**Visit report: contract sheet-metal shop, stainless cabinets**

They want a six-axis welding robot arm on a floor pedestal, carrying a fibre laser welding head. They run their cells themselves and pay for every repair. Other shops ask for the same, so plan for 400 a year. Build cost should stay near €22,000 without controller, laser and head.

- Payload 24 kg. Load moments at the wrist: 50 N·m about forearm roll, 50 N·m about wrist bend, 30.4 N·m about the tool axis.
- Reach from the vertical axis to the wrist centre at least 1,550 mm. It must work all round the pedestal with no dead sector, and a hard stop must hold if the software fails.
- Speeds at least 170°/s in the three main axes, 370°/s in roll and bend, 550°/s at the tool.
- Repeatability ±0.1 mm.
- Mounting face 500 mm above the floor, as in their other cells. Floor plate within 700 × 700 mm.
- Arm without pedestal and head at most 300 kg, for their hoist.
- The arm's foot must fit their old stands: four M16 screws on a 335 mm square, and two 12 mm pins 260 mm apart, 170 mm from the centre line.
- Their tools have a 62 mm centring recess, 4 mm deep, eight M4 screws and a 4 mm pin on a 56 mm circle, and need a 50 mm clear bore.
- The fibre comes in a 30 mm hose that must not bend tighter than 90 mm radius.
- 6 bar air and 17 spare cores must reach the upper arm.
- Supply: 200 V three-phase, 2 kW on average.
- Spatter and grinding dust: IP54, wrist IP67.
- It must know its position after a weekend switched off.
- Their own fitter should change a motor or the whole cable set within a shift, without cutting or soldering.

## Design

**What 24 kg at full stretch asks of each joint**

1. **Loads.** The payload weighs 24 × 9.81 = 235 N. The 50 N·m limit puts its centre at most 50 / 235 = 0.21 m beyond the bend axis. With a 760 mm lower arm and the wrist centre √(795² + 150²) = 809 mm from the elbow, the shoulder sees 235 × 1.78 = 418 N·m. The arm's own weight adds about 750 N·m, an estimate still to be tested. The elbow sees 235 × 1.02 = 240 N·m, plus about 110 of its own. For the pedestal, braking the shoulder at 3,000 N·m counts. With the moving mass about 1 m out, that is also about 3,000 N sideways, 1 m above the floor, so about 6,000 N·m there.

2. **Layout.** The shoulder lies 150 mm forward of the swivel axis and 505 mm above the foot. Reach is 150 + 760 + 809 = 1,719 mm. A portal covering 1,550 mm all round would span 3.1 m and stand far outside the floor plate. A counterweight 0.5 m behind the shoulder would need 1,170 / (9.81 × 0.5) = 239 kg, which the hoist limit forbids. The shoulder drive therefore carries everything.

**Turning, lifting and stopping the big links**

3. **Main drives.** Swivel and shoulder each have the same motor and the same 145:1 cycloidal reducer, so the fitter stocks one spare for both. The motor gives 11.5 × 145 × 0.8 = 1,334 N·m; the reducer is rated at 1,225. At 197°/s the motor turns at 197 × 145 / 6 = 4,760 rpm, within its 5,000. The elbow has a smaller motor at 121:1: 5.39 × 121 × 0.8 = 522 N·m. All three reducers contain their main bearings. A separate slewing ring with a pinion would add a bearing and a mesh with play.

4. **A full turn with a hard stop.** A fixed 20 mm pin and a 24 mm dog at 216 mm radius would cost 44 / 216 rad, or 12° of travel. Instead the dog tips a pawl over between two pins, so swivel keeps ±180°. At twice the drive's peak the pawl bears 2 × 3,000 / 0.216 = 28 kN. Pawl and dog are 42CrMo4. A full-speed runaway bends the pawl, a cheap piece to renew. Shoulder and elbow land on polyurethane.

5. **Iron below, aluminium above.** Each kilogram at the elbow costs the shoulder 9.81 × 0.76 = 7.5 N·m. Elbow housing, forearm and wrist are therefore A356. Turret and lower arm are ductile iron, the base grey iron. The lower arm hangs on one side of both reducers, so every swivel move twists it; it is a closed box, 128 mm wide, with walls about 9 mm thick.

6. **Sand casting.** At 400 a year and this cost aim, patterns are affordable and large dies are not. Sand cores also form the closed box and the motor rooms. The shapes need 1.5° draft, 3 mm stock on machined faces, and openings for the cores, which in the elbow and forearm also give access to the motors.

**A hollow wrist without play**

7. **Three small motors.** Roll, bend and tool share one 400 W type. On the bend axis its 120 mm length would cross the 50 mm passage, so bend and tool motors lie across the forearm and drive by belts along the outside of the cheeks.
   - Roll: 50:1 strain-wave set and 26:44 spur gears round a hollow shaft. The set's 33 N·m gives 33 × 44 / 26 = 56; the axis is rated 54 N·m. A hollow-shaft gearhead would save the spurs, but works against the cost aim.
   - Bend: 80:1 strain-wave set, 81:1 with its cup held still, 63 N·m.
   - Tool: belt, bevels and spurs, 52/14 × 35/16 × 67/13 = 41.9:1, so 1.27 × 41.9 × 0.8 = 42.6 N·m; the axis is rated 42.

8. **Taking up play.** The roll pinion's housing turns on a spigot 0.8 mm off centre; the wrist shaft's sleeve is 0.2 mm off centre. Both are turned until the spurs mesh without play. Shims set the bevels. The spur gears are 16MnCr5, case-hardened.

**Fibre, hoses and a cable set that can be unplugged**

9. **Fibre outside.** A 90 mm bend does not fit a 50 mm passage that turns at the wrist. The hose runs over a steel bar above the elbow and bows freely to the head. The hose for gas and water slides in a sleeve clamped beside the forearm.

10. **Harness inside.** It is a finished loom with its plugs and ring terminals already on; the largest plug that goes up the arm, 42 mm across, passes the 44 mm holes. It loops round the swivel column and climbs the lower arm under a sheet cover. Four short leads coil 2.5 turns round the roll shaft. Air and the 17 cores run in the same loom.

11. **Memory.** A 3.6 V pack feeds the six encoders through a small board. The pack is changed with the controller on, whose 5 V supply then holds the count. The loom's lead plugs into the board, since a soldered one would need the iron at every change of the cable set. Its plug, 10 × 8 mm, passes the 20 mm hole in the base.

**Keeping the pedestal from swaying**

12. A welded 400 × 400 × 8 mm column tilts 6,000 N·m × 452 mm / EI = 0.00004 rad, or 0.06 mm at 1,550 mm. A 300 mm column would give 0.15 mm. The foot plate, which bends between column and anchors, and the anchors themselves add to this; their share must be worked out before release, and the plate ribbed or thickened if it is too large. The pedestal stands on a 600 mm foot plate; its top is milled after welding.

**Making**

- Sand-cast, machined and painted: base, turret, lower arm, elbow housing, cowl, forearm, two side covers, wrist housing. Opposed bearing seats are bored in line.
- Laser-cut, some bent: sheet covers, connector plates, motor plates, guard, gutter, hose plate, stand and bar. No press tools.
- Sawn from hollow section: junction box and pedestal column; the pedestal's foot and top are cut from plate and welded to the column.
- Turned, some with ground bearing seats: shafts, trunnion, bend journal, tool flange, gearhead housing and cap, motor adapters, roll retainer, rings and nuts. Gears are hobbed.
- Milled from bar or plate: stop pieces, gear plate and cover, flange retainer, hose spacer, head bracket.
- Cut from NBR sheet: gaskets.
- Bought: motors with brakes, reducers, bevel pair, belts, bearings, seals, plugs, welding head.

**Assembly and service**

1. Lay the loom into the turret, then fit the swivel and shoulder drives.
2. Hang the turret over the base and prop it, clip the loop, plug in the battery board and close its box. Lower the turret and screw it from below. Plug in the connector plate.
3. Bolt the base to the pedestal, then the lower arm to the shoulder.
4. Build the wrist into the forearm. Press on the bevel wheel before the tool flange goes in, so that an anvil can support the shaft.
5. Join forearm, roll drive and elbow housing; bolt them to the lower arm.
6. Lead the loom up, fit the elbow motor, plug in and close the covers.
7. Fit hose carriers, head and hoses.

For service, the swivel motor lifts out of the open turret, the shoulder motor comes off its side, the elbow motor comes out under its cowl, and the bend and tool motors under the side covers. The roll motor comes out rearward with its gear case, once the roll gear is pulled off. Each motor takes its brake with it, and the arm or head would then drop. Shoulder and elbow therefore need a bolted strut of adjustable length, to be worked out from the weighed links and hoses (by estimate above 1,170 N·m), that locks the joint first, and in step 5 holds the elbow until its motor is in; before a wrist motor, the head comes off. For a new cable set the arm leaves the pedestal, so that the turret can be unscrewed from below and lifted off the base. For this and for step 2, an open stand must hold the base and props the turret, so that nobody reaches under a load that only the hook carries. Without the base's weight the turret would tip about its two eye bolts, so a third sling must hold it level.

**Check against the brief**

- Payload 24 kg: to be tested; by estimate it takes about 1,170 of the shoulder's 1,225 N·m before the hoses' weight, so the links must be weighed.
- Wrist moments: bend and tool met: 63 N·m, less about 3 for the wrist's own weight, against 50, and 42 against 30.4. Roll has 54 N·m, of which the wrist's own weight takes about 5 × 9.81 × 0.06 = 3, so with seal drag it is to be tested. If the drag takes more than the 1 N·m left over, roll needs a larger strain-wave set.
- Reach: met, 1,719 mm against 1,550. All-round work: the swivel axis turns ±180°; whether the hoses from the floor follow the full turn is to be tested. Hard stop: strength to be tested.
- Speeds: geared for 190 to 210, 410 and 620°/s; under full load to be tested, since the large motors reach theirs only in bursts, below rated torque.
- Repeatability: to be tested.
- Mounting height 500 mm and floor plate 600 × 600 mm, within 700 × 700: met.
- Arm mass: met, 268 of 300 kg, which leaves the hoist 32 for the transport bracket and slings. It hangs upright from its eye bolts only when folded, so a transport bracket that fits only the folded arm must lock it before each lift.
- Old stands: met, with four 18 mm holes for M16 on a 335 mm square and two reamed 12 mm holes 260 mm apart, 170 mm from the centre line. Tools: met, with a 62 mm spigot, eight M4 screws and the 4 mm pin on 56 mm, and a 50 mm bore; the spigot stands 5 mm out, and a tool may take only 4, because the face behind does not turn.
- Fibre radius: to be tested; estimated 106 mm.
- Air and 17 cores: met; a 10 mm tube and a 17-core lead run from the base to sockets on the elbow housing.
- Supply: 200 V met; average power to be tested.
- IP54 and IP67: to be tested.
- Position memory: met by the battery supply, until the pack is spent. A weekend of 64 hours at under 1 mA takes under 64 mAh; even one AA-size lithium cell holds about 2,000.
- Repair within a shift: missed until the struts, the stand and the transport bracket are worked out, since the shoulder and elbow motors and the cable set can't be changed safely without them. No cutting or soldering: met, for the motors and the cable set. Time to be tested, above all for the cable set and the roll motor.
- Cost: not costed. Castings, machining and bought parts must be priced at 400 a year against the €22,000 before release. Shared drives, sand castings and laser-cut sheet serve it.

Trade-offs I accept: the offset head limits the tool axis to ±135° in software. Bending the wrist also turns the tool by 1 in 11, which the controller removes. The base loop folds to 61 mm radius, so the loom is a wearing part; how many swivel moves it lasts stays open, and must be found on a test rig before release, since the shop pays for every repair. The elbow casting is hard to feed; the first one should be X-rayed.

The model below still lacks the struts, the transport bracket and the stand with its props. All three hold up its release, since they keep the fitter from being crushed. To be worked out are the struts' load and fixing points, where the bracket grips the folded arm and what it must bear, and the stand's height, footing and strength.

design.py (build123d, millimetres) builds the pieces and their assembly, and ends with product, the parts list, where each made piece names the folder of its shop programs. Its other words: bodies: what moves as one, the first standing still; joins: how the copies of a body hold; joints: a tree, each at 0 in the pose drawn; stops: copies that meet at the end of a range; couples: gears, screws, belts and cables; followers: pushed along until they touch; cables: drawn only; order: each copy with the way it comes from, and how far; show: about six seconds of the product at work; stands: false if it is held, hung or bolted down; mounted: what a wall, door or bench holds; pushed: stays until it is moved on; yearly: how many are made in a year; spec: the ratings, loads, sizes and flows of such a product; drives: what moves each axis; tools: tool points with their payload. Part 1 of 6:

FILE: design.py
"""Six-axis arm, 24 kg payload, on its pedestal, with a laser welding head.

Each link is drawn in its own frame with the lower arm upright and the forearm level:
the arm points to -x, the main motors to -y, and the lower arm lies on the +y side."""

import functools
import math
from collections import namedtuple

from build123d import *


# ---------------------------------------------------------------- axes
PEDESTAL_H = 500  # floor to mounting face
SHOULDER = (-150, 505)  # L axis in the turret: x, z
LOWER_ARM_L = 760
ROLL_Z = 150
FOREARM_L = 795
FLANGE_L = 100
POSE = {"S": -7, "L": 8, "U": -7, "R": 0, "B": -93, "T": 0}
# The controller also keeps the links apart and, with this offset head, T within 135 either way
RANGE = {"S": (-180, 180), "L": (-155, 105), "U": (-86, 160), "R": (-200, 200), "B": (-150, 150), "T": (-455, 455)}
SPEED = {"S": 197, "L": 190, "U": 210, "R": 410, "B": 410, "T": 620}

# ---------------------------------------------------------------- shop allowances
DRAFT = math.tan(math.radians(1.5))
STOCK = 3  # on cast faces that are machined
LEAD = 0.5  # lead-in chamfer
PITCH = {3: 0.5, 4: 0.7, 5: 0.8, 6: 1, 8: 1.25, 10: 1.5, 12: 1.75, 16: 2}
CLEAR = {3: 3.4, 4: 4.5, 5: 5.5, 6: 6.6, 8: 9, 10: 11, 12: 13.5, 16: 18}
HEAD = {3: 5.5, 4: 7, 5: 8.5, 6: 10, 8: 13, 10: 16, 12: 18, 16: 24}  # ISO 4762
SINK = {3: 6.5, 4: 8, 5: 10, 6: 11, 8: 15, 10: 18}  # counterbores
SLIP = 0.03  # comes off a pilot or shaft that slides into its bore
SNUG = 0.01  # comes off a ground seat that slides into a bearing or its housing
GRIP = 0.02  # interference of a dowel or a bearing ring (N7 in aluminium); small bearings in steel get half
DOWEL_SLOT = 1  # of two dowels, one locates in a round hole; the other only clocks, in a slot that gives it so much either way along their line
PIN_PLAY, CUT_PLAY = 0.05, 0.3  # of a pin that must not locate: in a reamed hole, and in one that is drilled or laser-cut
WARM_GRIP = 0.06  # of a large bearing ring in aluminium (R7), which stays tight to 85 C
CLAMP_GAP = 0.1  # stays open between two pieces whose screws clamp a bearing's ring
THINNING = 0.005  # of each ground or lapped tooth; eccentrics and shims take up the rest of a mesh's play
RUBBER_GRIP = 0.6  # of a grommet or a seal's lip
SQUEEZE = 0.2  # of gaskets and O-rings
GASKET_T, PLATE_GASKET_T, JUNCTION_GASKET_T = 0.5, 1, 2.5  # between machined faces, under plates, and on sawn ends or under bearing retainers
GASKET_GAP, PLATE_GASKET_GAP, JUNCTION_GAP = (t * (1 - SQUEEZE) for t in (GASKET_T, PLATE_GASKET_T, JUNCTION_GASKET_T))
ORING_CORD, THIN_CORD, FINE_CORD = 2.5, 1.5, 1
SHIM_T, END_PLAY = 0.5, 0.05  # shims are chosen at assembly, to set the bevel gears' backlash and the roll pinion's end play

# ---------------------------------------------------------------- bought units
Motor = namedtuple("Motor", "square corner pilot pilot_h pcd screw flange stator brake cap brake_d cap_d shaft shaft_l key end_screw")
MAIN_MOTOR = Motor(130, 82, 110, 6, 145, 8, 12, 100, 44, 41, 120, 92, 24, 45, 8, 6)  # 1.8 kW: S and L
ELBOW_MOTOR = MAIN_MOTOR._replace(stator=85, brake=42, cap=40)  # 850 W: U
WRIST_MOTOR = Motor(60, 38.5, 50, 3, 70, 4, 6, 62, 34, 24, 58, 52, 10, 14, 3, 3)  # 400 W: R, B and T
Cycloid = namedtuple("Cycloid", "pilot pilot_h flange flange_h body_h face_h carrier pcd screws out_pcd out_screws spigot wall ratio")
MAIN_REDUCER = Cycloid(186, 25, 221, 25, 50, 55, 160, 204, 12, 130, 12, 90, 25, 145)  # S and L
ELBOW_REDUCER = Cycloid(150, 20, 183, 20, 42, 48, 126, 167, 12, 100, 8, 70, 24, 121)
SPIGOT_H = 5  # on a reducer's output
INPUT_SLEEVE, INPUT_TEETH, INPUT_MODULE, INPUT_L = 40, 13, 1.5, 72
MOTOR_SEAL = (40, 62, 7)  # bore, outside, width
ROLL_BEARING, TAIL_BEARING, ROLL_SEAL = (90, 130, 16), (60, 78, 10), (100, 120, 12)
FLANGE_BEARING, FLANGE_SEAL, NECK_SEAL = (70, 100, 13), (62, 80, 6), (55, 68, 6)
BEND_SEAL, CHEEK_SEAL, INPUT_SEAL = (80, 95, 4), (75, 83, 4), (12, 16, 3)
CHEEK_BEARING, PINION_BEARING, SHAFT_BEARING, NEEDLE_BEARING = (70, 86, 8), (20, 32, 10), (12, 21, 7), (14, 20, 12)
BEND_BEARING, INPUT_BEARING, GEARHEAD_BEARING, COVER_BEARING = (75, 95, 10), (10, 19, 7), (40, 52, 7), (15, 32, 9)
# Strain wave component sets of the cup type: the circular spline, the flexspline with its boss, and the wave generator's hub.
StrainWave = namedtuple("StrainWave", "size ratio d width pcd screw pitch_d cup boss boss_t bore boss_pcd hub hub_h shaft key")
ROLL_SET = StrainWave(20, 50, 70, 7.5, 62, 3, 50.8, 21.3, 32, 4.3, 16, 24, 21, 4.7, 10, 3)
BEND_SET = StrainWave(25, 80, 85, 10, 75, 4, 63.5, 21.8, 40, 5.3, 20, 30, 25, 5.2, 11, 4)
STOP_BUSH, STOP_CORE, STOP_FACE = (16.5, 64, 40), 32, 112  # bore, outside and length of U's stops, their steel core, and the y of the seats of L's and U's stops
STOP_PILOT, STOP_RING, STOP_WASHER = 14, (44, 80, 45), (13, 56, 3)  # so deep the core stands in its seat; L's stops are rings on cast posts
GREASE_TUBE, GREASE_FITTING_L, GREASE_PORT_H, GREASE_PORT_L, GREASE_PORT_THREAD = 8, 20, 10, 20, (12, 1)

# ---------------------------------------------------------------- harness
# Each lead: its diameter, its level in its socket on the base, its place in the trunk, and its place in the harness that goes on up the arm.
Lead = namedtuple("Lead", "d pin trunk arm", defaults=(None,))
LEADS = {
    "S power": Lead(14, -13, (-11, 9)), "S encoder": Lead(5, 18, (20, 1)),
    "L power": Lead(14, -27.5, (-11, -9)), "L encoder": Lead(5, -12, (-2, 0)),
    "U power": Lead(10, 0, (1, 16), (0, 11)), "U encoder": Lead(5, -4, (12, 12), (-10, 9)),
    "R power": Lead(7.5, 18, (8, 5), (10, 8)), "R encoder": Lead(4.5, -20, (-7, -19), (6, -13)),
    "B power": Lead(7.5, 10, (5, -6), (5, -5)), "B encoder": Lead(4.5, 12, (18, 8), (-1, -11)),
    "T power": Lead(7.5, 26, (14, -5), (-9, -9)), "T encoder": Lead(4.5, 4, (13, -14), (-14, 2)),
    "user": Lead(7, 0, (-19, 0), (13, -1)), "air": Lead(10, 0, (2, -16), (-4, 0)), "earth": Lead(4, 33, (-7, 19), (12, -8)),
}
TRUNK_D, HARNESS_D, COIL_D = 46, 34, 22  # all leads in the base, those that go up the arm, and the four that cross R
WRIST_LEADS = ("B power", "B encoder", "T power", "T encoder")
WRIST_PLUGS, WRIST_PLUG_L, WRIST_PLUG_NOSE = ((16, 10), (10, 8)), 12, 5  # power and encoder: neither fits the other's socket
# The loom is made up on a board, with a latching plug at each end of each lead. End on, the widest of them is 27 across, and U's motor plug 42.
LOOM_PLUGS, SOCKET_DEPTH, USER_SOCKET_DEPTH = {"Loom power plug": (78, 24), "Loom signal plug": (52, 24), "User plug": (20, 16)}, 18, 14

# ---------------------------------------------------------------- pedestal
PEDESTAL_TOP, PEDESTAL_TOP_T, PEDESTAL_CORNER = 460, 28, 30
COLUMN_W, COLUMN_WALL, COLUMN_R = 400, 8, 16
FOOT_PLATE, FOOT_PLATE_T, ANCHOR_SQUARE, ANCHOR_HOLE = 600, 20, 520, 22  # for four M20 floor anchors
PEDESTAL_HOLE = 240

# ---------------------------------------------------------------- base
FOOT, FOOT_T, FOOT_R, FOOT_BOLTS = 375, 22, 20, 335
DOWEL_SPAN, DOWEL_OFFSET, DOWEL_D = 260, 170, 12
PAD_REACH, PAD_W = 200, 60  # two datum pads
DRUM_R, DRUM_H, DRUM_WALL, DRUM_FLOOR, DRUM_RELIEF = 193, 160, 10, 22, 5  # the floor carries the whole tilting moment
POST_R, POST_TOP, POST_T = 92, 140, 22  # the column that carries the swivel reducer
BASE_PARTING = 10
BOX_END, BOX_W, BOX_Z, BOX_WALL, BOX_RIM = 311, 292, (4, 147), 8, 16
CONNECTOR_T, SHEET, THIN_SHEET = 4, 3, 2
BOX_MID = sum(BOX_Z) / 2
JUNCTION_AT, JUNCTION_SIZE, JUNCTION_WALL, JUNCTION_L, JUNCTION_WAY = (284, -38), (50, 200), 4, 85, 20
JUNCTION_SEAT = BOX_Z[1] - 2
BOARD_SIZE, BOARD_HOLE_SPAN, BOARD_STANDOFF, BOARD_Y = (34, 110), 98, 10, -58
STOP_BLOCK, STOP_BLOCK_Z = (32, 96, 96), 32
# The dog under the skirt tips a pawl over between two pins, so that S makes a full turn and is stopped just past it. The pawl's flared tip then stands square to the dog.
# It bears twice the drive's peak without harm. A runaway at full speed bends it over its pin, which takes up 1050 J, and it is then renewed
PAWL_PIVOT, PAWL_L, PAWL_HUB, PAWL_NECK, PAWL_T, PAWL_SWING = (0, 56), 105, 17, (7.5, 92), 22, 14
PAWL_PIN, JAW_REACH = (20, 55), 47  # so far from the pivot the pawl lies on either pin
DOG_BASE, DOG_TOOTH, DOG_SCREW_SPAN = (30, 68, 10), (24, 12), 48  # its base is let into the skirt, which takes the blow off the screws
GREASE_PORT_AT = (114, 120)  # S's grease comes in at the connector plate
GREASE_HOLE_AT = (28, 46)  # from there a tube leads through the post to the foot of the reducer
V_RING_SEAT, V_RING_W, V_RING_H = 375, 8, 6.5  # it closes the gap under the skirt
SIGNAL_SOCKET, POWER_SOCKET = ((-106, BOX_MID), 62), ((-56, BOX_MID), 88)  # place on the connector plate, and length
SOCKET_W = 36
BASE_CLIP_AT, BASE_CLIP_ANGLE, BASE_EARTH_AT = (116, -66), -71, (140, 10)
USER_SOCKET_AT, AIR_PORT_AT, SPARE_COVER_AT, BATTERY_WINDOW_AT = (0, 52), (-4, 108), (54, 108), (78, 50)

# ---------------------------------------------------------------- turret
SKIRT_R, SKIRT_Z, DOME_R, DOME_Z, DOG_PCD = 229, (163, 182), 204, 220, 432
DOME_RIM, DOME_TOP = DOME_Z - 12, (132, DOME_Z + 4)
TUB_R, TUB_Y, TUB_TOP, TUB_WALL, TUB_STEP = 198, (-135, 100), 356, 12, 282
SWIVEL_SEAT = POST_TOP + MAIN_REDUCER.face_h
CHEEK_R, CHEEK_Y, CHEEK_EDGE = 124, (18, 100), 14
ARM_FACE = 120  # both reducers' outputs meet the lower arm here
SHOULDER_SEAT = ARM_FACE - MAIN_REDUCER.face_h
NICHE = [(355, 86), (422, 85), (466, 64), (507, 50), (513, 42)]  # height and radius of the room in which the swivel motor is lifted out of mesh
SIDE_PAD_AT, SIDE_PAD, SIDE_PAD_HOLES = (-25, 291), (128, 106), (102, 82)
TYPE_PAD_AT, TYPE_PAD = (82, 306), (50, 16)  # for the foundry's marks
COVE = [(-128, 6), (-70, 15), (0, 17), (70, 15), (128, 6)]  # place and radius of the blend from the near wall into the dome
EYES = [((82, -116), TUB_TOP), ((104, 80), TUB_TOP + 30)]  # place and level; the arm hangs upright from them when folded for transport, L 100 and U -80
SKIRT_LUG, SKIRT_LUG_HOLES = (246, 104), [(232, -38), (232, 38)]  # reach and width of the lug over the dog
MARK_ANGLE, MARK_R, MARK_W = 300, 200, 66  # the seat of S's zero mark
SHOULDER_STOP_AT = [(62, 363), (-105, 264)]  # the lower arm lands on them just past its range, with levers of 235 and 188
GUARD_SCREWS, GUARD_BEND_Y, GUARD_ANGLE, GUARD_T = [(120, -97), (148, -97)], -78, 32, 5
GUARD_HOLES = [(136, 73), (147, 102), (234, 102)]  # in its flat, for hose ties
HARNESS_HOLE, RISER_HOLE, HARNESS_RISER, HARNESS_EXIT = 44, 52, (149, 0), (112, 300)
LOOP_GROOVE, LOOP_ROOF = (119, 179), 201  # over the harness loop, whose guide spring clears it by 5 all round
GUTTER_X, GUTTER_Z, GUTTER_OUT, GUTTER_SCREWS = (-50, 150), (245, 330), 266, [(-30, 290), (20, 290), (70, 290)]

# ---------------------------------------------------------------- lower arm
HUB_R, HEAD_R, HUB_Y = 134, 98, (103, 146)
ARM_Y, ARM_PARTING, ARM_WALL, ARM_BACK_Y = (116, 200), 128, 9, 198  # a closed box, since every move of S twists it
ARM_X = (-95, 33)  # front and rear edge of the straight part
ARM_MID = sum(ARM_X) / 2
ARM_WINDOWS, ARM_WINDOW = (258, 448), (28, 44)
ARM_COVER_Z, ARM_COVER_W, ARM_COVER_H = (225, 535), 88, 45
ARM_PAD, ARM_PAD_Z, ARM_PAD_HOLE_SPAN, HUB_LUG_ANGLES, HUB_GAUGE_ANGLE, HEAD_LUG_ANGLE = (92, 22), 400, 70, (48, 132), 114, -30
HOSE_CLIP_Z, HOSE_CLIP_Y = (262, 490), 170
ARM_CLIP_AT, ARM_EARTH_AT = [(ARM_MID + 30, z) for z in (236, 520)], (-62, 385)

# ---------------------------------------------------------------- elbow
BARREL_R, ELBOW_HALF, ELBOW_WALL = 107, 90, 7
CASE_X, CASE_Z = (-190, 98), (60, 215)
NOSE_R, NOSE_PCD = 78, 143
ELBOW_SEAT = ARM_FACE - ELBOW_REDUCER.face_h
ELBOW_MOTOR_Y = ELBOW_SEAT - ELBOW_REDUCER.pilot_h - ELBOW_REDUCER.wall
COWL_R, COWL_WALL_R, COWL_H, COWL_FLANGE, COWL_WALL, COWL_PCD, COWL_WINDOW = 102, 85, 50, 8, 4.5, 189, 102
USER_PLATE_AT, USER_PLATE, PAD_Y = (34, 179), (106, 66), -93
ROLL_MODULE, ROLL_TEETH, ROLL_FACE, ROLL_ANGLE = 2, (26, 44), 14, 42  # the pinion lies at this angle off plumb
ROLL_CENTRES = ROLL_MODULE * sum(ROLL_TEETH) / 2
PINION_AT = (-ROLL_CENTRES * math.sin(math.radians(ROLL_ANGLE)), ROLL_Z - ROLL_CENTRES * math.cos(math.radians(ROLL_ANGLE)))
GEAR_PLATE_T, GEAR_COVER_H = 12, 32
# The gearhead's housing turns on an eccentric spigot, which moves the pinion into mesh by 0.06 either way. A cap that is dowelled to it
# carries the pinion's second bearing, so that both bearings move as one
GEARHEAD_D, GEARHEAD_SPIGOT, GEARHEAD_THROW, GEARHEAD_PCD, GEARHEAD_TURN = 77, 58, 0.8, 68, 4.5
CAP_BOSS, CAP_DOWEL, CAP_SLOT = 40, (5, 28), 0.25
LEAD_SLOT, LEAD_SLOT_R = (26, 12, 5), 37  # the wrist motors' leads pass it with their plugs on
LEAD_SLOT_PLACES = [(5.8, 0), (0, 2.8), (-5.8, 0), (0, -2.8)]
PASSAGE = 50  # for tool lines, through R, B and T
ROLL_PCD, ROLL_TAPER, ROLL_TAPER_D, ROLL_KEY = 75, 1 / 10, 59.7, (5, 5, 12)  # the nut draws the gear onto a taper that carries the torque; the key clocks it
RETAINER_T = 15
CONDUIT_AT = (-57, 184)
ELBOW_STOP_AT, STOP_BOSS_R, STOP_BOSS_Y = [(-5, 191), (-146, 125)], 23, 74  # the levers about U are 177 and 131
HATCH_X, HATCH_Y, HATCH_RIM = (-30, 72), (20, 76), 12  # over the plugs of the forearm's harness
COIL_CLIP_AT, SOCKET_BLOCK_AT, BLOCK_SCREWS = (-18, 37), (39, 53), [(23, -12), (23, 12)]

# ---------------------------------------------------------------- forearm, about the bend axis
FOREARM_R, COVER_L, COVER_H, COVER_RIM, COVER_WALL = 56, 338, 16.6, 10.5, 3
NEAR_CHEEK, FAR_CHEEK, FORK_FACED = (-77, -65), (61.5, 71), 114  # both inner faces are milled so far from the bend axis, and clear the wrist's ears by 0.5
FORK_X, TROUGH_Z, NECK_R = 120, 24, 54
BEARING_X = CASE_X[0] + 2 + FOREARM_L  # front face of the roll bearing
WRIST_MOTOR_Z, MOTOR_PLATE, MOTOR_PLATE_T, MOTOR_PLATE_SLOTS = -14, (100, 64), 4, (84, 44)
FLANGE_MOTOR_Y, BEND_MOTOR_Y = -71, 64
BELT_PITCH, BELT_W = 5, 9
BELT_TOOTH, BELT_LAND, BELT_BACK = [(0.58, 1.94), (1.07, 1.61), (1.44, 0.97), (1.8, 0)], 0.57, 1.17  # HTD 5M: half a tooth, along and below the land
GROOVE_DEPTH, GROOVE_R, GROOVE_MOUTH, GROOVE_TIP = 2.2, 1.6, 4.3, 0.5  # HTD 5M: a pulley's groove flares to rounded tips
FLANGE_BELT, BEND_BELT = (52, 14, 105), (22, 22, 135)  # teeth: pulley on the bend axis, motor pulley, belt
FLANGE_BELT_Y, BEND_BELT_Y = -84.5, 78.5
BEND_SEAT, BEND_FLANGE, BEND_FLANGE_T, BEND_PCD = 67, 92, 3, 86  # the journal that holds B's flexspline still
CHEEK_RETAINER_PCD, CHEEK_RETAINER_R, CHEEK_RELIEF = 94, 45, 12
COVER_SCREW_R, COVER_SCREW_X = 52, (0, 86, 172, 258, 338)

# ---------------------------------------------------------------- wrist, about the bend axis, flange downward
WRIST_R, WRIST_Z, EAR_R, NEAR_EAR, FAR_EAR_R, FAR_EAR = 56, (-83, -43), 42, -64.5, 53, 61
SPLINE_SEAT = 32  # B's circular spline is bolted into the far ear here, and is the output
LUG_PCD, LUG_R, WRIST_FACE = 128, 9, -95
EAR_BORE, TRUNNION_PCD = 52, 60
WRIST_MODULE, WRIST_TEETH, WRIST_SHIFT, BEVEL_TEETH, BEVEL_FACE = 1.25, (13, 67), 0.4, (16, 35), 8
SHAFT_Y = -WRIST_MODULE * sum(WRIST_TEETH) / 2
WRIST_GEAR_Z, FLANGE_BEARING_Z, SHAFT_BEARING_Z = (-66.5, -52.5), -81, (-51, -33.5)
# The wrist shaft runs in an eccentric sleeve. Two set screws on its flat turn it until the pinion meshes without play, and lock it
SLEEVE_D, SLEEVE_THROW, SLEEVE_FLAT, SLEEVE_SCREW_SPAN = 24, 0.2, 11, 7
TOOL_SPIGOT, TOOL_PCD, TOOL_PIN = 62, 56, 4
NUT_THREAD, NUT_PITCH, NUT_D, NUT_H = 68, 1, 80, 6
ROLL_NUT_THREAD, ROLL_NUT_D = 58, 74

# ---------------------------------------------------------------- head and hose carriers
BRACKET_X, BRACKET_W, BRACKET_Z = (-112, 38), 90, (-160, -96)
HEAD_X, HEAD_TIP, HEAD_SCREWS = -155, -430, (76, 40)
HOSE_PLATE_X, HOSE_PLATE_Z, HOSE_PLATE_Y, HOSE_PLATE_T = (-556, -40), (94, 203), -117, 6
HOSE_SPACER, HOSE_DOWEL_SPAN = (96, 50), 76
HOSE_CLAMP_X, HOSE_CLAMP_Z, HOSE_CLAMP_SPAN, BUNDLE_D = (-524, -308), 150, 72, 52
STAND_X, STAND_Y, STAND_TOP, STAND_T = (-122, -56), (-78, -18), 286, 6
BAR_POST, BAR_POST_SPAN, BAR_W, BAR_T, FIBRE_D = (10, 40), 86, 28, 10, 30  # the bar lies on a post at each side of the stand
BAR_Z, BAR_FACE = CASE_Z[1] + BAR_POST[1] + BAR_W / 2, STAND_Y[0] + STAND_T + BAR_T
BAR_KNEES, BAR_RISE, BAR_ANGLE, BAR_DROOP, BAR_DROOP_ANGLE = (-178, 150), 240, 118, 105, 332
BAR_CLIP_RISES = (150, 210)  # from the knee


# ================================================================ outlines and solids
# A "way" is the direction that a face looks. Places on it are the other two coordinates, in x, y, z order.
# An outline is a list of circles (u, v, r), anticlockwise and joined by tangents; r < 0 is a hollow corner.
def spot(way, at, level):
    place = list(at)
    place.insert("XYZ".index(way[1]), level)
    return Vector(*place)


def sense(way):
    return 1 if way[0] == "+" else -1


def facing(way, at, level):
    """A place on a face, with z along its way."""
    return Plane(spot(way, at, level), x_dir=spot(way, (1, 0), 0), z_dir=spot(way, (0, 0), sense(way))).location


def polar(r, angle, at=(0, 0)):
    return (at[0] + r * math.cos(math.radians(angle)), at[1] + r * math.sin(math.radians(angle)))


def circle_of(pcd, count, first=0, at=(0, 0)):
    return [polar(pcd / 2, first + 360 * k / count, at) for k in range(count)]


def four(w, h, at=(0, 0)):
    return [(at[0] + i * w / 2, at[1] + j * h / 2) for i, j in ((1, -1), (1, 1), (-1, 1), (-1, -1))]


def oblong(w, h, r, at=(0, 0)):
    return [(*p, r) for p in four(w - 2 * r, h - 2 * r, at)]


def span(us, vs, r):
    return oblong(us[1] - us[0], vs[1] - vs[0], r, (sum(us) / 2, sum(vs) / 2))


def dowel_slot(dowels, width, travel=DOWEL_SLOT):
    """The slot of the second dowel, which points at the first."""
    first, second = (Vector(at) for at in dowels)
    return [(end.X, end.Y, width / 2) for end in (second + (second - first).normalized() * (i * travel) for i in (-1, 1))]


def grown(outline, by):
    return [(u, v, r + by) for u, v, r in outline]


def corners(*points):
    """The outline through corners (u, v, radius)."""
    circles = []
    for before, (u, v, r), after in zip(points[-1:] + points[:-1], points, points[1:] + points[:1]):
        a, b = (Vector(p[0] - u, p[1] - v).normalized() for p in (before, after))
        centre = Vector(u, v) + (a + b).normalized() * (r / math.sin(math.radians(a.get_angle(b)) / 2))
        circles.append((centre.X, centre.Y, math.copysign(r, b.cross(a).Z)))
    return circles


def arcs(outline, grow=0):
    """Start, middle, end, radius and swept angle of each arc of an outline that is grown outward."""
    normals = [math.degrees(math.atan2(b[1] - a[1], b[0] - a[0]) - math.acos((a[2] - b[2]) / math.dist(a[:2], b[:2]))) for a, b in zip(outline, outline[1:] + outline[:1])]
    found = []
    for (u, v, r), first, last in zip(outline, normals[-1:] + normals, normals):
        sweep = (last - first) % 360 if r > 0 else -((first - last) % 360)
        found.append((*(polar(r + grow, first + sweep * t, (u, v)) for t in (0, 0.5, 1)), r + grow, sweep))
    return found


def wire(way, outline, level, grow=0):
    if len(outline) == 1:
        return Wire.make_circle(outline[0][2] + grow, Plane(facing("+" + way[1], outline[0][:2], level)))
    bends, edges = arcs(outline, grow), []
    for bend, following in zip(bends, bends[1:] + bends[:1]):
        edges.append(Edge.make_three_point_arc(*(spot(way, p, level) for p in bend[:3])))
        edges.append(Edge.make_line(spot(way, bend[2], level), spot(way, following[0], level)))
    return Wire(edges)


def prism(way, outline, start, end):
    return Solid.extrude(Face(wire(way, outline, start)), spot(way, (0, 0), end - start))


def tapered(way, outline, *levels):
    """A ruled solid through (level, growth) sections of one outline."""
    return Solid.make_loft([wire(way, outline, *level) for level in levels], ruled=True)


def eased(solid, way, radii):
    """The solid with its edges rounded at each level of {level: radius}."""
    axis = "XYZ".index(way[1])
    for level, r in radii.items():
        solid = solid.fillet(r, [e for e in solid.edges() if all(abs(tuple(e @ t)[axis] - level) < 1e-4 for t in (0, 0.5, 1))])
    return solid


def drafted(way, outline, parting, *ends, edge=0):
    """A cast form: the outline lies at the parting and draws in toward one or two ends, whose edges are rounded."""
    solid = tapered(way, outline, *[(level, -DRAFT * abs(level - parting)) for level in sorted((parting, *ends))])
    return eased(solid, way, {end: r for end, r in zip(ends, edge if isinstance(edge, tuple) else (edge, edge)) if r})


def rod(way, at, d, start, end):
    return prism(way, [(*at, d / 2)], start, end)


def block(xs, ys, zs):
    return Solid.make_box(xs[1] - xs[0], ys[1] - ys[0], zs[1] - zs[0], Plane((xs[0], ys[0], zs[0])))


def spun(profile, way="+Z", at=(0, 0)):
    """A solid of revolution from (radius, level) points; a third number rounds that corner."""
    points = [spot(way, (at[0] + p[0], at[1]), p[1]) for p in profile]
    face = Face(Wire.make_polygon(points))
    for point, p in zip(points, profile):
        if len(p) > 2:
            face = face.fillet_2d(p[2], [min(face.vertices(), key=lambda v: (Vector(v) - point).length)])
    return Solid.revolve(face, 360, Axis(spot(way, at, 0), spot(way, (0, 0), 1)))


def ring_groove(d, middle, cord):
    """Diameter, start and end of an O-ring's groove in a spigot."""
    return d - 2 * (1 - SQUEEZE) * cord, middle - 0.7 * cord, middle + 0.7 * cord


def notch(r, groove):
    """A groove, as points of a rising profile of this radius."""
    d, start, end = groove
    return [(r, start), (d / 2, start), (d / 2, end), (r, end)]


def hexagon(across, start, end, at=(0, 0)):
    return Solid.extrude(Face(Wire.make_polygon([(*p, start) for p in circle_of(across / math.cos(math.pi / 6), 6, 0, at)])), (0, 0, end - start))


# ================================================================ machined features
Flat = namedtuple("Flat", "note way outline level stock", defaults=(STOCK + 1,))  # an open face
Pocket = namedtuple("Pocket", "note way outline top bottom")
Bore = namedtuple("Bore", "note way at d top bottom cored lead", defaults=(0, 0))  # cored: the diameter that is already there
Boss = namedtuple("Boss", "note way at d outer top bottom lead", defaults=(0,))
Drilled = namedtuple("Drilled", "note way places d top bottom point", defaults=("cone",))  # point: cone, flat or reamed
Tapped = namedtuple("Tapped", "note way places d top depth pitch through", defaults=(None, False))


def tap_drill(cut):
    """Pitch, core diameter and drilled depth of a tapped hole."""
    pitch = cut.pitch or PITCH[cut.d]
    return pitch, round((cut.d - pitch) * 20) / 20, cut.depth + (4 if cut.through else 2) * pitch


def cutters(cut):
    """What a feature takes away."""
    up = sense(cut.way)
    if isinstance(cut, Flat):
        return [prism(cut.way, cut.outline, cut.level, cut.level + up * cut.stock)]
    if isinstance(cut, Pocket):
        return [prism(cut.way, cut.outline, cut.bottom, cut.top)]
    if isinstance(cut, Bore):
        r = cut.d / 2
        mouth = [(r, cut.top - up * cut.lead), (r + cut.lead, cut.top)] if cut.lead else [(r, cut.top)]
        return [spun([(0, cut.bottom), (r, cut.bottom), *mouth, (0, cut.top)], cut.way, cut.at)]
    if isinstance(cut, Boss):
        r = cut.d / 2
        end = [(r - cut.lead, cut.top), (r, cut.top - up * cut.lead)] if cut.lead else [(r, cut.top)]
        return [spun([*end, (r, cut.bottom), (cut.outer / 2, cut.bottom), (cut.outer / 2, cut.top)], cut.way, cut.at)]
    if isinstance(cut, Drilled):
        r = cut.d / 2
        profile = [(r, cut.top), (r, cut.bottom), (0, cut.bottom - up * (cut.point != "flat") * r * math.tan(math.radians(20)))]
    else:
        _, core, deep = tap_drill(cut)
        end, floor = cut.top - up * cut.depth, cut.top - up * deep
        profile = [(cut.d / 2, cut.top), (cut.d / 2, end), (core / 2, end), (core / 2, floor), (0, floor - up * core / 2 * math.tan(math.radians(20)))]
    return [spun([*profile, (0, cut.top)], cut.way, at) for at in cut.places]


def machine(cuts):
    """Takes each feature off the part that is being built."""
    for cut in cuts:
        add(cutters(cut), mode=Mode.SUBTRACT)


def sunk(note, way, places, screw, top, seat, bottom):
    """Counterbored holes for cap screws whose heads bear at the seat."""
    return [Drilled(note + ", counterbores", way, places, SINK[screw], top, seat, "flat"), Drilled(note, way, places, CLEAR[screw], seat, bottom - sense(way) * 0.5)]


def threads_of(cuts):
    return [{"male": False, "d": c.d, "pitch": tap_drill(c)[0], "from": list(spot(c.way, at, c.top)), "to": list(spot(c.way, at, c.top - sense(c.way) * c.depth))} for c in cuts if isinstance(c, Tapped) for at in c.places]


def gap_flank(module, teeth, shift, backlash):
    """(radius, angle from the middle of the gap) up one flank of an involute tooth gap."""
    pressure, pitch_r = math.radians(20), module * teeth / 2
    base, root, tip = pitch_r * math.cos(pressure), pitch_r - module * (1.25 - shift), pitch_r + module * (1 + shift)
    half = (math.pi * module / 2 - 2 * shift * module * math.tan(pressure) + backlash) / (2 * pitch_r) - math.tan(pressure) + pressure
    radii = [root] * (root < base) + [max(base, root) + (tip - max(base, root)) * t for t in (0, 0.04, 0.15, 0.4, 0.7, 1)]
    return [(r, math.degrees(half + math.tan(a := math.acos(min(base / r, 1))) - a)) for r in radii]


def spur(way, module, teeth, start, end, shift=0):
    """Involute teeth, with one tooth on the first axis of the face."""
    flank, edges, step = gap_flank(module, teeth, shift, THINNING), [], 360 / teeth
    foot = int(math.isclose(flank[0][1], flank[1][1]))  # under the base circle the flank is radial
    for k in range(teeth):
        falling, rising, following = ([spot(way, polar(r, (k + n + 0.5) * step + side * a), start) for r, a in flank] for n, side in ((0, -1), (0, 1), (1, -1)))
        floor = falling[foot::-1] + rising[:foot + 1]
        edges += [Edge.make_spline(falling[foot:][::-1]), *map(Edge.make_line, floor, floor[1:]), Edge.make_spline(rising[foot:])]
        edges.append(Edge.make_three_point_arc(rising[-1], spot(way, polar(flank[-1][0], (k + 1) * step), start), following[-1]))
    return Solid.extrude(Face(Wire(edges)), spot(way, (0, 0), end - start))


# ================================================================ base
FOOT_HOLES = four(FOOT_BOLTS, FOOT_BOLTS)
DOWEL_HOLES = [(i * DOWEL_SPAN / 2, -DOWEL_OFFSET) for i in (-1, 1)]
PLATE_SCREWS = [(y, BOX_MID + j * 62) for y in (-135, 10, 135) for j in (-1, 1)]
JUNCTION_SCREWS = [(JUNCTION_AT[0] + i * 13, JUNCTION_AT[1] + i * 87) for i in (-1, 1)]
BOARD_POSTS = [(JUNCTION_AT[0], BOARD_Y + j * BOARD_HOLE_SPAN / 2) for j in (-1, 1)]
JUNCTION_HOLE = (JUNCTION_AT[0], 20)
STOP_SCREWS = [(i * 33, STOP_BLOCK_Z + 18) for i in (-1, 1)]
PAWL_LEAN = PAWL_SWING - math.degrees(math.asin(PAWL_HUB / math.hypot(*PAWL_NECK)) - math.atan2(*PAWL_NECK))  # of the flank that lies on a pin
JAW_PINS = [polar(PAWL_HUB + PAWL_PIN[0] / 2 + SLIP, 90 + i * (90 + PAWL_LEAN), polar(JAW_REACH, 90 + i * PAWL_LEAN, PAWL_PIVOT)) for i in (-1, 1)]
PAWL_PINS, PAWL_PIN_DEPTH = [PAWL_PIVOT, *JAW_PINS], PAWL_PIN[1] - STOP_BLOCK[0]
POST_SEAT = POST_TOP - POST_T + 2
BOX_MOUTH = span((-BOX_W / 2 + BOX_RIM + 2, BOX_W / 2 - BOX_RIM - 2), (BOX_Z[0] + BOX_RIM + 2, BOX_Z[1] - BOX_RIM - 2), 8)


@functools.cache
def base_body():
    with BuildPart() as body:
        add(drafted("+Z", oblong(FOOT, FOOT, FOOT_R), BASE_PARTING, -STOCK, FOOT_T + 1, edge=(0, 3)))
        add(drafted("+Z", [(0, 0, DRUM_R)], BASE_PARTING, -STOCK, DRUM_H + STOCK))
        add(drafted("+Z", span((60, BOX_END + 5.5), (-BOX_W / 2, BOX_W / 2), 9), BASE_PARTING, BOX_Z[0], BOX_Z[1] + 1, edge=(0, 4)))
        # datum pads; the front one rises to carry the stop block
        add(drafted("+Z", span((-PAD_REACH - STOCK - 2, -170), (-STOP_BLOCK[1] / 2 - 6, STOP_BLOCK[1] / 2 + 6), 5), BASE_PARTING, -STOCK, STOP_BLOCK_Z + STOP_BLOCK[2] + 4, edge=(0, 3)))
        add(drafted("+Z", span((-PAD_W / 2, PAD_W / 2), (170, PAD_REACH + STOCK), 5), BASE_PARTING, -STOCK, FOOT_T + 2))
        add(drafted("+Z", [(0, 0, DRUM_R - 20)], -STOCK - 1, DRUM_RELIEF, edge=3), mode=Mode.SUBTRACT)  # only the rim bears
        # the ring-shaped room for the harness loop
        inside, top = DRUM_R - DRUM_WALL - DRAFT * DRUM_H, DRUM_H + 10
        add(spun([(0, top), (0, POST_TOP + STOCK), (POST_R, POST_TOP + STOCK, 3), (POST_R + 4, DRUM_FLOOR, 8), (inside - 3, DRUM_FLOOR, 8), (inside + 1, top)]), mode=Mode.SUBTRACT)
    return body.part


@functools.cache
def base_room():
    """The cored inside of the connector box, which opens into the drum."""
    with BuildPart() as room:
        add(eased(prism("+X", span((-BOX_W / 2 + BOX_WALL + 3, BOX_W / 2 - BOX_WALL - 3), (DRUM_FLOOR, BOX_Z[1] - BOX_WALL - 2), 10), 112, BOX_END - 16), "+X", {BOX_END - 16: 4}))
        add(prism("+X", BOX_MOUTH, 280, BOX_END + 60))
    return room.part


def base_hollow():
    """The cored hollow under the post."""
    return spun([(0, -40), (POST_R - 7, -40), (POST_R - 12, POST_TOP - POST_T, 4), (0, POST_TOP - POST_T)])


BASE_DRAINS = Drilled("drain and tooling holes", "+Z", circle_of(290, 8, 22.5), CLEAR[6], DRUM_FLOOR, DRUM_RELIEF - 1)
BASE_FLOOR_HOLES = [Tapped("harness clip", "+Z", [BASE_CLIP_AT], 6, DRUM_FLOOR, 11), Tapped("earth screw", "+Z", [BASE_EARTH_AT], 5, DRUM_FLOOR, 11)]
BASE_CUTS = [
    Flat("mounting face", "-Z", oblong(2 * PAD_REACH + 18, 2 * PAD_REACH + 18, 10), 0),
    Drilled("seats of the carrier screws and the grease fitting", "-Z", [*circle_of(MAIN_REDUCER.out_pcd, MAIN_REDUCER.out_screws), (0, 0)], 20, POST_TOP - POST_T - 1, POST_SEAT, "flat"),
    Tapped("grease inlet of the swivel reducer", "-Z", [(0, 0)], 10, POST_SEAT, POST_TOP - SPIGOT_H - 1 - POST_SEAT, 1, True),
    Flat("rim of the drum", "+Z", [(0, 0, DRUM_R)], DRUM_H),
    Boss("seat of the V-ring", "+Z", (0, 0), V_RING_SEAT, 2 * DRUM_R, DRUM_H, SKIRT_Z[0] - V_RING_W, LEAD),
    Bore("seat of the swivel reducer", "+Z", (0, 0), 2 * POST_R + 8, POST_TOP + STOCK + 1, POST_TOP),
    Bore("pilot of the swivel reducer", "+Z", (0, 0), MAIN_REDUCER.spigot, POST_TOP, POST_TOP - SPIGOT_H - 1, lead=LEAD),
    Drilled("carrier screws", "+Z", circle_of(MAIN_REDUCER.out_pcd, MAIN_REDUCER.out_screws), CLEAR[10], POST_TOP, POST_TOP - POST_T),
    Drilled("seats of the foot bolts", "+Z", FOOT_HOLES, 32, FOOT_T + 2, FOOT_T - 1, "flat"),
    Drilled("foot bolts", "-Z", FOOT_HOLES, CLEAR[16], 0, FOOT_T + 1),
    Drilled("locating holes", "-Z", DOWEL_HOLES, DOWEL_D, 0, FOOT_T + 2, "reamed"),
    Pocket("seat of the junction box", "+Z", oblong(JUNCTION_SIZE[0] + 2, JUNCTION_SIZE[1] + 2, 8, JUNCTION_AT), BOX_Z[1] + 2, JUNCTION_SEAT),
    Tapped("junction box screws", "+Z", JUNCTION_SCREWS, 5, JUNCTION_SEAT, 16, through=True),
    Tapped("board posts", "+Z", BOARD_POSTS, 3, JUNCTION_SEAT, 8, through=True),
    Drilled("way for the battery leads", "+Z", [JUNCTION_HOLE], JUNCTION_WAY, JUNCTION_SEAT, BOX_Z[1] - BOX_RIM - 2),
    Flat("face of the connector box", "+X", span((-BOX_W / 2 - 2, BOX_W / 2 + 2), (BOX_Z[0] - 2, BOX_Z[1] + 3), 2), BOX_END, 6),
    Tapped("connector plate screws", "+X", PLATE_SCREWS, 5, BOX_END, 11),
    Flat("front datum pad", "-X", span((-STOP_BLOCK[1] / 2 - 8, STOP_BLOCK[1] / 2 + 8), (-2, DRUM_H - 24), 2), -PAD_REACH, 6),
    *(Pocket("side of the front datum pad", "-Z", span((-PAD_REACH - 22, 1 - DRUM_R), sorted((i * PAD_W / 2, i * (STOP_BLOCK[1] / 2 + 22))), 6.5), -STOCK, STOP_BLOCK_Z - 4) for i in (-1, 1)),
    Tapped("stop block screws", "-X", STOP_SCREWS, 10, -PAD_REACH, 16),
    Drilled("pins of the stop pawl", "-X", PAWL_PINS, PAWL_PIN[0] - 2 * GRIP, -PAD_REACH, PAWL_PIN_DEPTH + 6 - PAD_REACH, "reamed"),
    Pocket("side datum pad", "-Z", span((-PAD_W / 2 - 14, PAD_W / 2 + 14), (PAD_REACH, PAD_REACH + 28), 12), -STOCK, FOOT_T + 4),
]
GREASE_HOLE = Drilled("way for the grease tube", "+X", [GREASE_HOLE_AT], GREASE_TUBE + 4, POST_R + 2, POST_R - 18)


def make_base():
    with BuildPart() as base:
        add(base_body())
        add([base_room(), base_hollow()], mode=Mode.SUBTRACT)
        machine([BASE_DRAINS, *BASE_CUTS, *BASE_FLOOR_HOLES, GREASE_HOLE])
    return base.part


# ================================================================ turret
CHEEK_OUTLINE = [(*SHOULDER, CHEEK_R), (-220, 358, 22), (-152, 258, 22), (70, 258, 22), (72, 350, 22)]
TUB_SIDE = corners((-TUB_R - 20, SKIRT_Z[1] + 2, 8), (TUB_R + 20, SKIRT_Z[1] + 2, 8), (TUB_R + 20, TUB_TOP + 5, 8), (-TUB_R - 20, TUB_TOP + 5, 8))
SIDE_PAD_Y = TUB_Y[0] - 3
SWIVEL_SCREWS = circle_of(MAIN_REDUCER.pcd, MAIN_REDUCER.screws, 15)
SHOULDER_SCREWS = circle_of(MAIN_REDUCER.pcd, MAIN_REDUCER.screws, 15, SHOULDER)
DOG_HOLES = circle_of(DOG_PCD, 12)
DOG_SCREWS = circle_of(DOG_SCREW_SPAN, 2, 90)
STOP_POST_END = STOP_FACE + STOP_RING[2]
MARK_SEAT = [(*polar(v, MARK_ANGLE + 90, polar(u, MARK_ANGLE)), r) for u, v, r in span((MARK_R, SKIRT_R - 3), (-MARK_W / 2, MARK_W / 2), 11)]
CORED = MAIN_REDUCER.pilot - 2 * STOCK
RECESS = MAIN_REDUCER.flange + 5


def cove_section(x, r):
    """Its ends lie just under the wall and the dome."""
    y = TUB_Y[0]
    z = DOME_RIM + (DOME_R - math.hypot(x, y - r)) * (DOME_TOP[1] - DOME_RIM) / (DOME_R - DOME_TOP[0])
    top, middle, toe, heel = (x, y + 0.5, z + r), (x, y - 0.32 * r, z + 0.34 * r), (x, y - r, z - 0.6), (x, y + 4, z - 6)
    return Wire([Edge.make_three_point_arc(top, middle, toe), Edge.make_line(toe, heel), Edge.make_line(heel, top)])


@functools.cache
def turret_body():
    with BuildPart() as body:
        # tub, with a step at its rear corner
        add(drafted("+Y", TUB_SIDE, 0, *TUB_Y))
        add(rod("+Z", (0, 0), 2 * TUB_R, SKIRT_Z[0], TUB_TOP + 20), mode=Mode.INTERSECT)
        fillet([e for e in body.edges() if e.center().Z > SKIRT_Z[1] + 20 and abs(e.center().Y) > 1 and not (e.geom_type == GeomType.LINE and abs((e @ 0).Y) + abs((e @ 1).Y) < 1)], 5)
        add(drafted("+Y", corners((142, TUB_STEP - 2, 12), (240, TUB_STEP - 2, 8), (240, 400, 8), (86, 400, 8)), TUB_Y[0] - 5, -106, edge=4), mode=Mode.SUBTRACT)
        # skirt and dome
        skirt = spun([(0, SKIRT_Z[0] - 10), (SKIRT_R, SKIRT_Z[0] - 10), (SKIRT_R, SKIRT_Z[1], 3), (DOME_R + 2, SKIRT_Z[1] + 1, 6), (DOME_R, DOME_RIM, 12), DOME_TOP, (0, DOME_TOP[1] + 4)])
        add(skirt & tapered("+Y", span((-250, 250), (SKIRT_Z[0] - 5.8, 260), 8), (-235, -4.4), (0, 0), (235, -4.4)))
        add(Solid.make_loft([cove_section(*row) for row in COVE]))
        # cheek, buffer lug and side pads
        add(drafted("+Y", oblong(*TYPE_PAD, 4, TYPE_PAD_AT), TUB_Y[0] + 4, TUB_Y[0] - 2, edge=1))
        add(drafted("+Y", CHEEK_OUTLINE, CHEEK_Y[0] + CHEEK_EDGE + 2, CHEEK_Y[0], CHEEK_Y[1] - 1, edge=(CHEEK_EDGE, 3)))
        add(drafted("+Y", span((-TUB_R - 3, -112), (TUB_TOP - 36, TUB_TOP + 3), 9), 0, TUB_Y[0] - 1, edge=4))
        add(drafted("+Y", oblong(*SIDE_PAD, 10, SIDE_PAD_AT), TUB_Y[0] + 4, SIDE_PAD_Y - STOCK))
        add(drafted("+Y", span((60, EYES[1][0][0] + 19), (TUB_TOP - 20, EYES[1][1] + STOCK), 6), 62, TUB_Y[1] - 2, edge=3))
        # the lug over S's dog, and the posts of L's stops
        add(drafted("+Y", span((DOME_R, SKIRT_LUG[0]), (SKIRT_Z[0] - 5, SKIRT_Z[1] + 2), 3), 0, -SKIRT_LUG[1] / 2, SKIRT_LUG[1] / 2))
        add([drafted("+Y", [(*at, STOP_RING[0] / 2 + STOCK + 1)], CHEEK_Y[1] - 4, STOP_POST_END + STOCK) for at in SHOULDER_STOP_AT])
        # lightening pocket behind the cheek's leg
        add(drafted("+Y", corners((-168, 304, 12), (-112, 304, 12), (-120, 372, 12), (-208, 372, 12)), CHEEK_Y[1] + 5, CHEEK_Y[0] + 14, edge=6), mode=Mode.SUBTRACT)
    return body.part

@functools.cache
def turret_room():
    """The cored tub, the niche of the swivel motor and the shoulder's bore."""
    r, near, far = TUB_R - TUB_WALL, TUB_Y[0] + TUB_WALL, NICHE[0][1]
    with BuildPart() as room:
        add(prism("+Z", corners((-88, near, 16), (56, near, 12), (66, -88, 20), (164, -88, 16), (r + 2, 0, 150), (172, 66, 14), (96, 60, 16), (84, far, 12), (-88, far, 60)), TUB_TOP - 30, TUB_TOP + 40))
        add(eased(prism("+Z", corners((-136, near, 16), (96, near, 12), (110, -90, 14), (163, -90, 16), (r + 3, 0, 150), (166, far + 1, 14), (-90, far + 1, 60), (-90, 6, 10), (-r, 6, 14), (-174, -68, 150)), DOME_Z - 2, TUB_TOP - 14), "+Z", {DOME_Z - 2: 6, TUB_TOP - 14: 6}))
        # the corner under the step is hollow, and the wall follows the step's slope
        roof = TUB_STEP - 2 - TUB_WALL
        add(eased(prism("+Z", corners((60, near, 12), (139, near, 16), (169, -70, 12), (60, -70, 12)), DOME_Z - 2, roof), "+Z", {DOME_Z - 2: 6, roof: 6}))
        add(eased(prism("+Y", corners((70, roof - 16, 8), (141, roof - 16, 8), (107, TUB_TOP - 30, 8), (70, TUB_TOP - 30, 8)), near, -70), "+Y", {near: 6}))
        add(tapered("+Z", [(0, 0, far - 1), (30, 0, far - 1)], *[(z, size - far) for z, size in NICHE]))
        add(eased(prism("+Y", span((-156, -106), (232, 288), 12), -10, far - 6), "+Y", {far - 6: 6}))  # the foot of the cheek's leg is hollow
        add(prism("+Y", corners((142, TUB_STEP, 12), (250, TUB_STEP, 8), (250, TUB_TOP - 19, 8), (116, TUB_TOP - 19, 8)), -150, -44))  # window under the guard
        add(rod("+Y", SHOULDER, CORED, -20, CHEEK_Y[1] + 40))
        add(rod("+Y", SHOULDER, RECESS - 2 * STOCK, SHOULDER_SEAT + STOCK, CHEEK_Y[1] + 40))
    return room.part


@functools.cache
def turret_underside():
    """The cored bore of the swivel drive, and the groove over the harness loop."""
    low, rim, (inner, outer) = SKIRT_Z[0] - 50, SKIRT_Z[0] + 8, LOOP_GROOVE
    return spun([(0, low), (outer, low), (outer, LOOP_ROOF, 12), (inner, LOOP_ROOF, 12), (inner, rim, 3), (RECESS / 2 - STOCK, rim, 3), (RECESS / 2 - STOCK, SWIVEL_SEAT - STOCK), (CORED / 2, SWIVEL_SEAT - STOCK), (CORED / 2, DOME_Z + 14), (0, DOME_Z + 14)])


TURRET_CUTS = [
    Flat("underside of the skirt", "-Z", span((-SKIRT_R - 1, SKIRT_LUG[0] + 1), (-SKIRT_R - 1, SKIRT_R + 1), 10), SKIRT_Z[0], 6),
    Bore("seat of the swivel reducer", "-Z", (0, 0), RECESS, SKIRT_Z[0] + 7, SWIVEL_SEAT, CORED),
    Bore("pilot of the swivel reducer", "-Z", (0, 0), MAIN_REDUCER.pilot, SWIVEL_SEAT, DOME_Z + 34, CORED, 1),
    Tapped("swivel reducer screws", "-Z", SWIVEL_SCREWS, 8, SWIVEL_SEAT, 17),
    Bore("way for the harness", "-Z", HARNESS_RISER, RISER_HOLE, SKIRT_Z[0], DOME_Z + 2),
    Pocket("seat of the stop dog", "-Z", oblong(*DOG_BASE[:2], 7, DOG_HOLES[0]), SKIRT_Z[0], SKIRT_Z[0] + DOG_BASE[2]),
    Tapped("dog screws", "-Z", [(DOG_HOLES[0][0], y) for _, y in DOG_SCREWS], 6, SKIRT_Z[0] + DOG_BASE[2], 11, through=True),
    Tapped("holes for limit dogs", "-Z", DOG_HOLES[1:] + SKIRT_LUG_HOLES, 6, SKIRT_Z[0], 20, through=True),
    Bore("seat of the shoulder reducer", "+Y", SHOULDER, RECESS, CHEEK_Y[1] + 1, SHOULDER_SEAT, CORED),
    Bore("pilot of the shoulder reducer", "+Y", SHOULDER, MAIN_REDUCER.pilot, SHOULDER_SEAT, CHEEK_Y[0] - 1, CORED, 1),
    Tapped("shoulder reducer screws", "+Y", SHOULDER_SCREWS, 8, SHOULDER_SEAT, 17),
    Drilled("way for the harness", "+Y", [HARNESS_EXIT], HARNESS_HOLE, TUB_Y[1] + 1, NICHE[0][1] - 2, "flat"),
    Tapped("gutter screws", "+Y", GUTTER_SCREWS, 6, TUB_Y[1], 13, through=True),
    Drilled("drain of the tub", "+Y", [(140, DOME_Z + 2.5)], 10, TUB_Y[1] + 1, NICHE[0][1] - 8),
    Drilled("ends of the stop posts", "+Y", SHOULDER_STOP_AT, STOP_RING[0] + 2 * STOCK, STOP_POST_END + STOCK + 1, STOP_POST_END, "flat"),
    *(Boss("post of a stop", "+Y", at, STOP_RING[0], STOP_RING[0] + 2 * STOCK + 4, STOP_POST_END, STOP_FACE, 1) for at in SHOULDER_STOP_AT),
    Tapped("stop screws", "+Y", SHOULDER_STOP_AT, 12, STOP_POST_END, 17),
    Pocket("side pad", "-Y", oblong(SIDE_PAD[0] + 4, SIDE_PAD[1] + 4, 11, SIDE_PAD_AT), SIDE_PAD_Y - STOCK - 1, SIDE_PAD_Y),
    Tapped("holes for a user's bracket, and the buffer", "-Y", [*four(*SIDE_PAD_HOLES, SIDE_PAD_AT), SIDE_PAD_AT], 8, SIDE_PAD_Y, 16, through=True),
    *(cut for at, z in EYES for cut in (Drilled("seat of an eye bolt", "+Z", [at], 32, z + 8, z, "flat"), Tapped("eye bolt", "+Z", [at], 12, z, 24))),
    Pocket("seat of the guard", "+Z", span((99, 200), (-136, GUARD_BEND_Y + 14), 10), TUB_TOP + 8, TUB_TOP),
    Tapped("guard screws", "+Z", GUARD_SCREWS, 6, TUB_TOP, 12.5),
    Pocket("seat of the zero mark", "+Z", MARK_SEAT, DOME_Z - 8, SKIRT_Z[1] - 1),
    Drilled("seats in the lug", "+Z", SKIRT_LUG_HOLES, 24, SKIRT_Z[1] + 4, SKIRT_Z[1] - 4, "flat"),
]


def make_turret():
    with BuildPart() as turret:
        add(turret_body())
        add(turret_room(), mode=Mode.SUBTRACT)
        add(turret_underside(), mode=Mode.SUBTRACT)
        machine(TURRET_CUTS)
    return turret.part


# ================================================================ lower arm
ELBOW_AT = (0, LOWER_ARM_L)
ARM_OUTLINE = [(0, 0, HUB_R - 4), (ARM_X[1] + 240, 262, -240), (ARM_X[1] + 220, 570, -220), (*ELBOW_AT, HEAD_R - 4), (-4, 680, 100), (ARM_X[0] - 900, 500, -900), (ARM_X[0] - 500, 250, -500)]
ARM_BACK = corners((ARM_Y[0] - 30, -150, 5), (HUB_Y[1] - 2, -150, 5), (HUB_Y[1] - 2, 20, 160), (ARM_Y[1] + STOCK, 204, 110), (ARM_Y[1] + STOCK, 556, 110), (HUB_Y[1] - 2, 735, 140), (HUB_Y[1] - 2, 900, 5), (ARM_Y[0] - 30, 900, 5))
ARM_INSIDE = corners((-104, 100, 16), (70, 100, 14), (ARM_X[1] - ARM_WALL - 1, 190, 180), (ARM_X[1] - ARM_WALL - 1, 618, 130), (46, 674, 14), (-94, 674, 16), (ARM_X[0] + ARM_WALL + 1, 570, 400), (ARM_X[0] + ARM_WALL + 1, 190, 300))
ARM_INSIDE_SIDE = corners((ARM_Y[0] + ARM_WALL, 90, 3), (155, 90, 3), (ARM_BACK_Y - ARM_WALL, 196, 100), (ARM_BACK_Y - ARM_WALL, 566, 100), (151, 680, 3), (ARM_Y[0] + ARM_WALL, 680, 3))
ARM_POCKETS = [pocket for side in (-1, 1) for pocket in (*([(ARM_MID + side * 74, z, 20), (ARM_MID + (48 if side > 0 else -60), z, 20)][::side] for z in (212, 496)),
                                                         [(ARM_MID + side * 30, 550, 23)], oblong(48, 62, 12, (ARM_MID + side * 31, 620)))]
ARM_COVER_SCREWS = [(x, z) for x in (ARM_X[0] + 8, ARM_X[1] - 8) for z in (ARM_COVER_Z[0] + 16, sum(ARM_COVER_Z) / 2, ARM_COVER_Z[1] - 16)]
HUB_SCREWS = circle_of(MAIN_REDUCER.out_pcd, MAIN_REDUCER.out_screws)
HEAD_RING = circle_of(ELBOW_REDUCER.out_pcd, ELBOW_REDUCER.out_screws, 0, ELBOW_AT)
HUB_SEAT = HUB_Y[1] - 6  # the heads of both screw rings bear here


@functools.cache
def lower_arm_body():
    with BuildPart() as body:
        add(drafted("+Y", ARM_OUTLINE, ARM_PARTING, ARM_Y[0], ARM_Y[1] + 20, edge=(6, 0)))
        add(prism("+X", ARM_BACK, -160, 160), mode=Mode.INTERSECT)
        # hub and head
        for at, r in (((0, 0), HUB_R), (ELBOW_AT, HEAD_R)):
            add(drafted("+Y", [(*at, r)], ARM_PARTING, HUB_Y[0], HUB_Y[1], edge=(3, 8)))
        # the stepped pad of the zero mark, a pad for a user's bracket, and one on the front edge
        add(drafted("+Y", span((ARM_MID - 18, ARM_MID + 38), (112, 187), 8), ARM_Y[0] + 3, HUB_Y[0] + 5, edge=3))
        add(drafted("+Y", span((ARM_MID + 2, ARM_MID + 34), (120, 158), 5), ARM_Y[0] + 3, HUB_Y[0] + 0.5, edge=2))
        add(drafted("+Y", oblong(*ARM_PAD, 6, (ARM_MID, ARM_PAD_Z)), ARM_Y[0] + 3, ARM_Y[0] - 2, edge=1))
        add(drafted("+Y", span((ARM_X[0] - 3, ARM_X[0] + 14), (240, 278), 4), ARM_PARTING, ARM_Y[0] - 2, ARM_PARTING + 20, edge=2))
        # lugs on the rims, for the dogs of limit switches, which this cell doesn't fit
        for at, r in (*((polar(HUB_R - 8, angle), 18) for angle in HUB_LUG_ANGLES), (polar(HEAD_R - 3, HEAD_LUG_ANGLE, ELBOW_AT), 15)):
            add(drafted("+Y", [(*at, r)], ARM_PARTING, HUB_Y[0] + 1, HUB_Y[1] - 6, edge=3))
        # the back is sunk between the cover's two seats
        add(drafted("+Y", span((ARM_X[0] + 20, ARM_X[1] - 20), (150, 610), 8), ARM_Y[1] + 10, ARM_BACK_Y, edge=1.5), mode=Mode.SUBTRACT)
        # scoops and pockets of the inner face
        for pocket in ARM_POCKETS:
            add(drafted("+Y", pocket, ARM_Y[0] - 2, ARM_PARTING - 0.5, edge=3), mode=Mode.SUBTRACT)
        # recesses round the two reducers
        for at, unit in (((0, 0), MAIN_REDUCER), (ELBOW_AT, ELBOW_REDUCER)):
            add(drafted("+Y", [(*at, unit.pilot / 2)], HUB_Y[0] - 2, ARM_FACE - STOCK, edge=3), mode=Mode.SUBTRACT)
    return body.part


@functools.cache
def lower_arm_room():
    """The cored inside, which leaves a wall behind each pocket. The core stands in the two windows, front and back"""
    with BuildPart() as room:
        add(eased(prism("+Y", ARM_INSIDE, ARM_Y[0] + ARM_WALL, ARM_BACK_Y - ARM_WALL), "+Y", {ARM_Y[0] + ARM_WALL: 5, ARM_BACK_Y - ARM_WALL: 5}))
        add(prism("+X", grown(ARM_INSIDE_SIDE, 0.5), -160, 160), mode=Mode.INTERSECT)
        for pocket in ARM_POCKETS:
            add(prism("+Y", grown(pocket, ARM_WALL), ARM_Y[0], ARM_PARTING + ARM_WALL - 1), mode=Mode.SUBTRACT)
        add(block((ARM_MID - 70, ARM_MID + 70), (ARM_Y[0], ARM_PARTING + ARM_WALL - 1), (550, 690)), mode=Mode.SUBTRACT)
        add(lower_arm_windows())
    return room.part


def lower_arm_windows():
    return [drafted("+Y", oblong(*ARM_WINDOW, 7, (ARM_MID, z)), ARM_PARTING, ARM_Y[0] - 30, ARM_Y[1] + 30) for z in ARM_WINDOWS]


ARM_DRAINS = [Drilled("drain and tooling holes", way, [(-60, 108), (40, 108), (-12, 292), (-12, 420), (-62, 666), (28, 660)], CLEAR[6], top, HUB_Y[1]) for way, top in (("+Y", ARM_BACK_Y + 1), ("-Y", HUB_Y[0] - 1))]
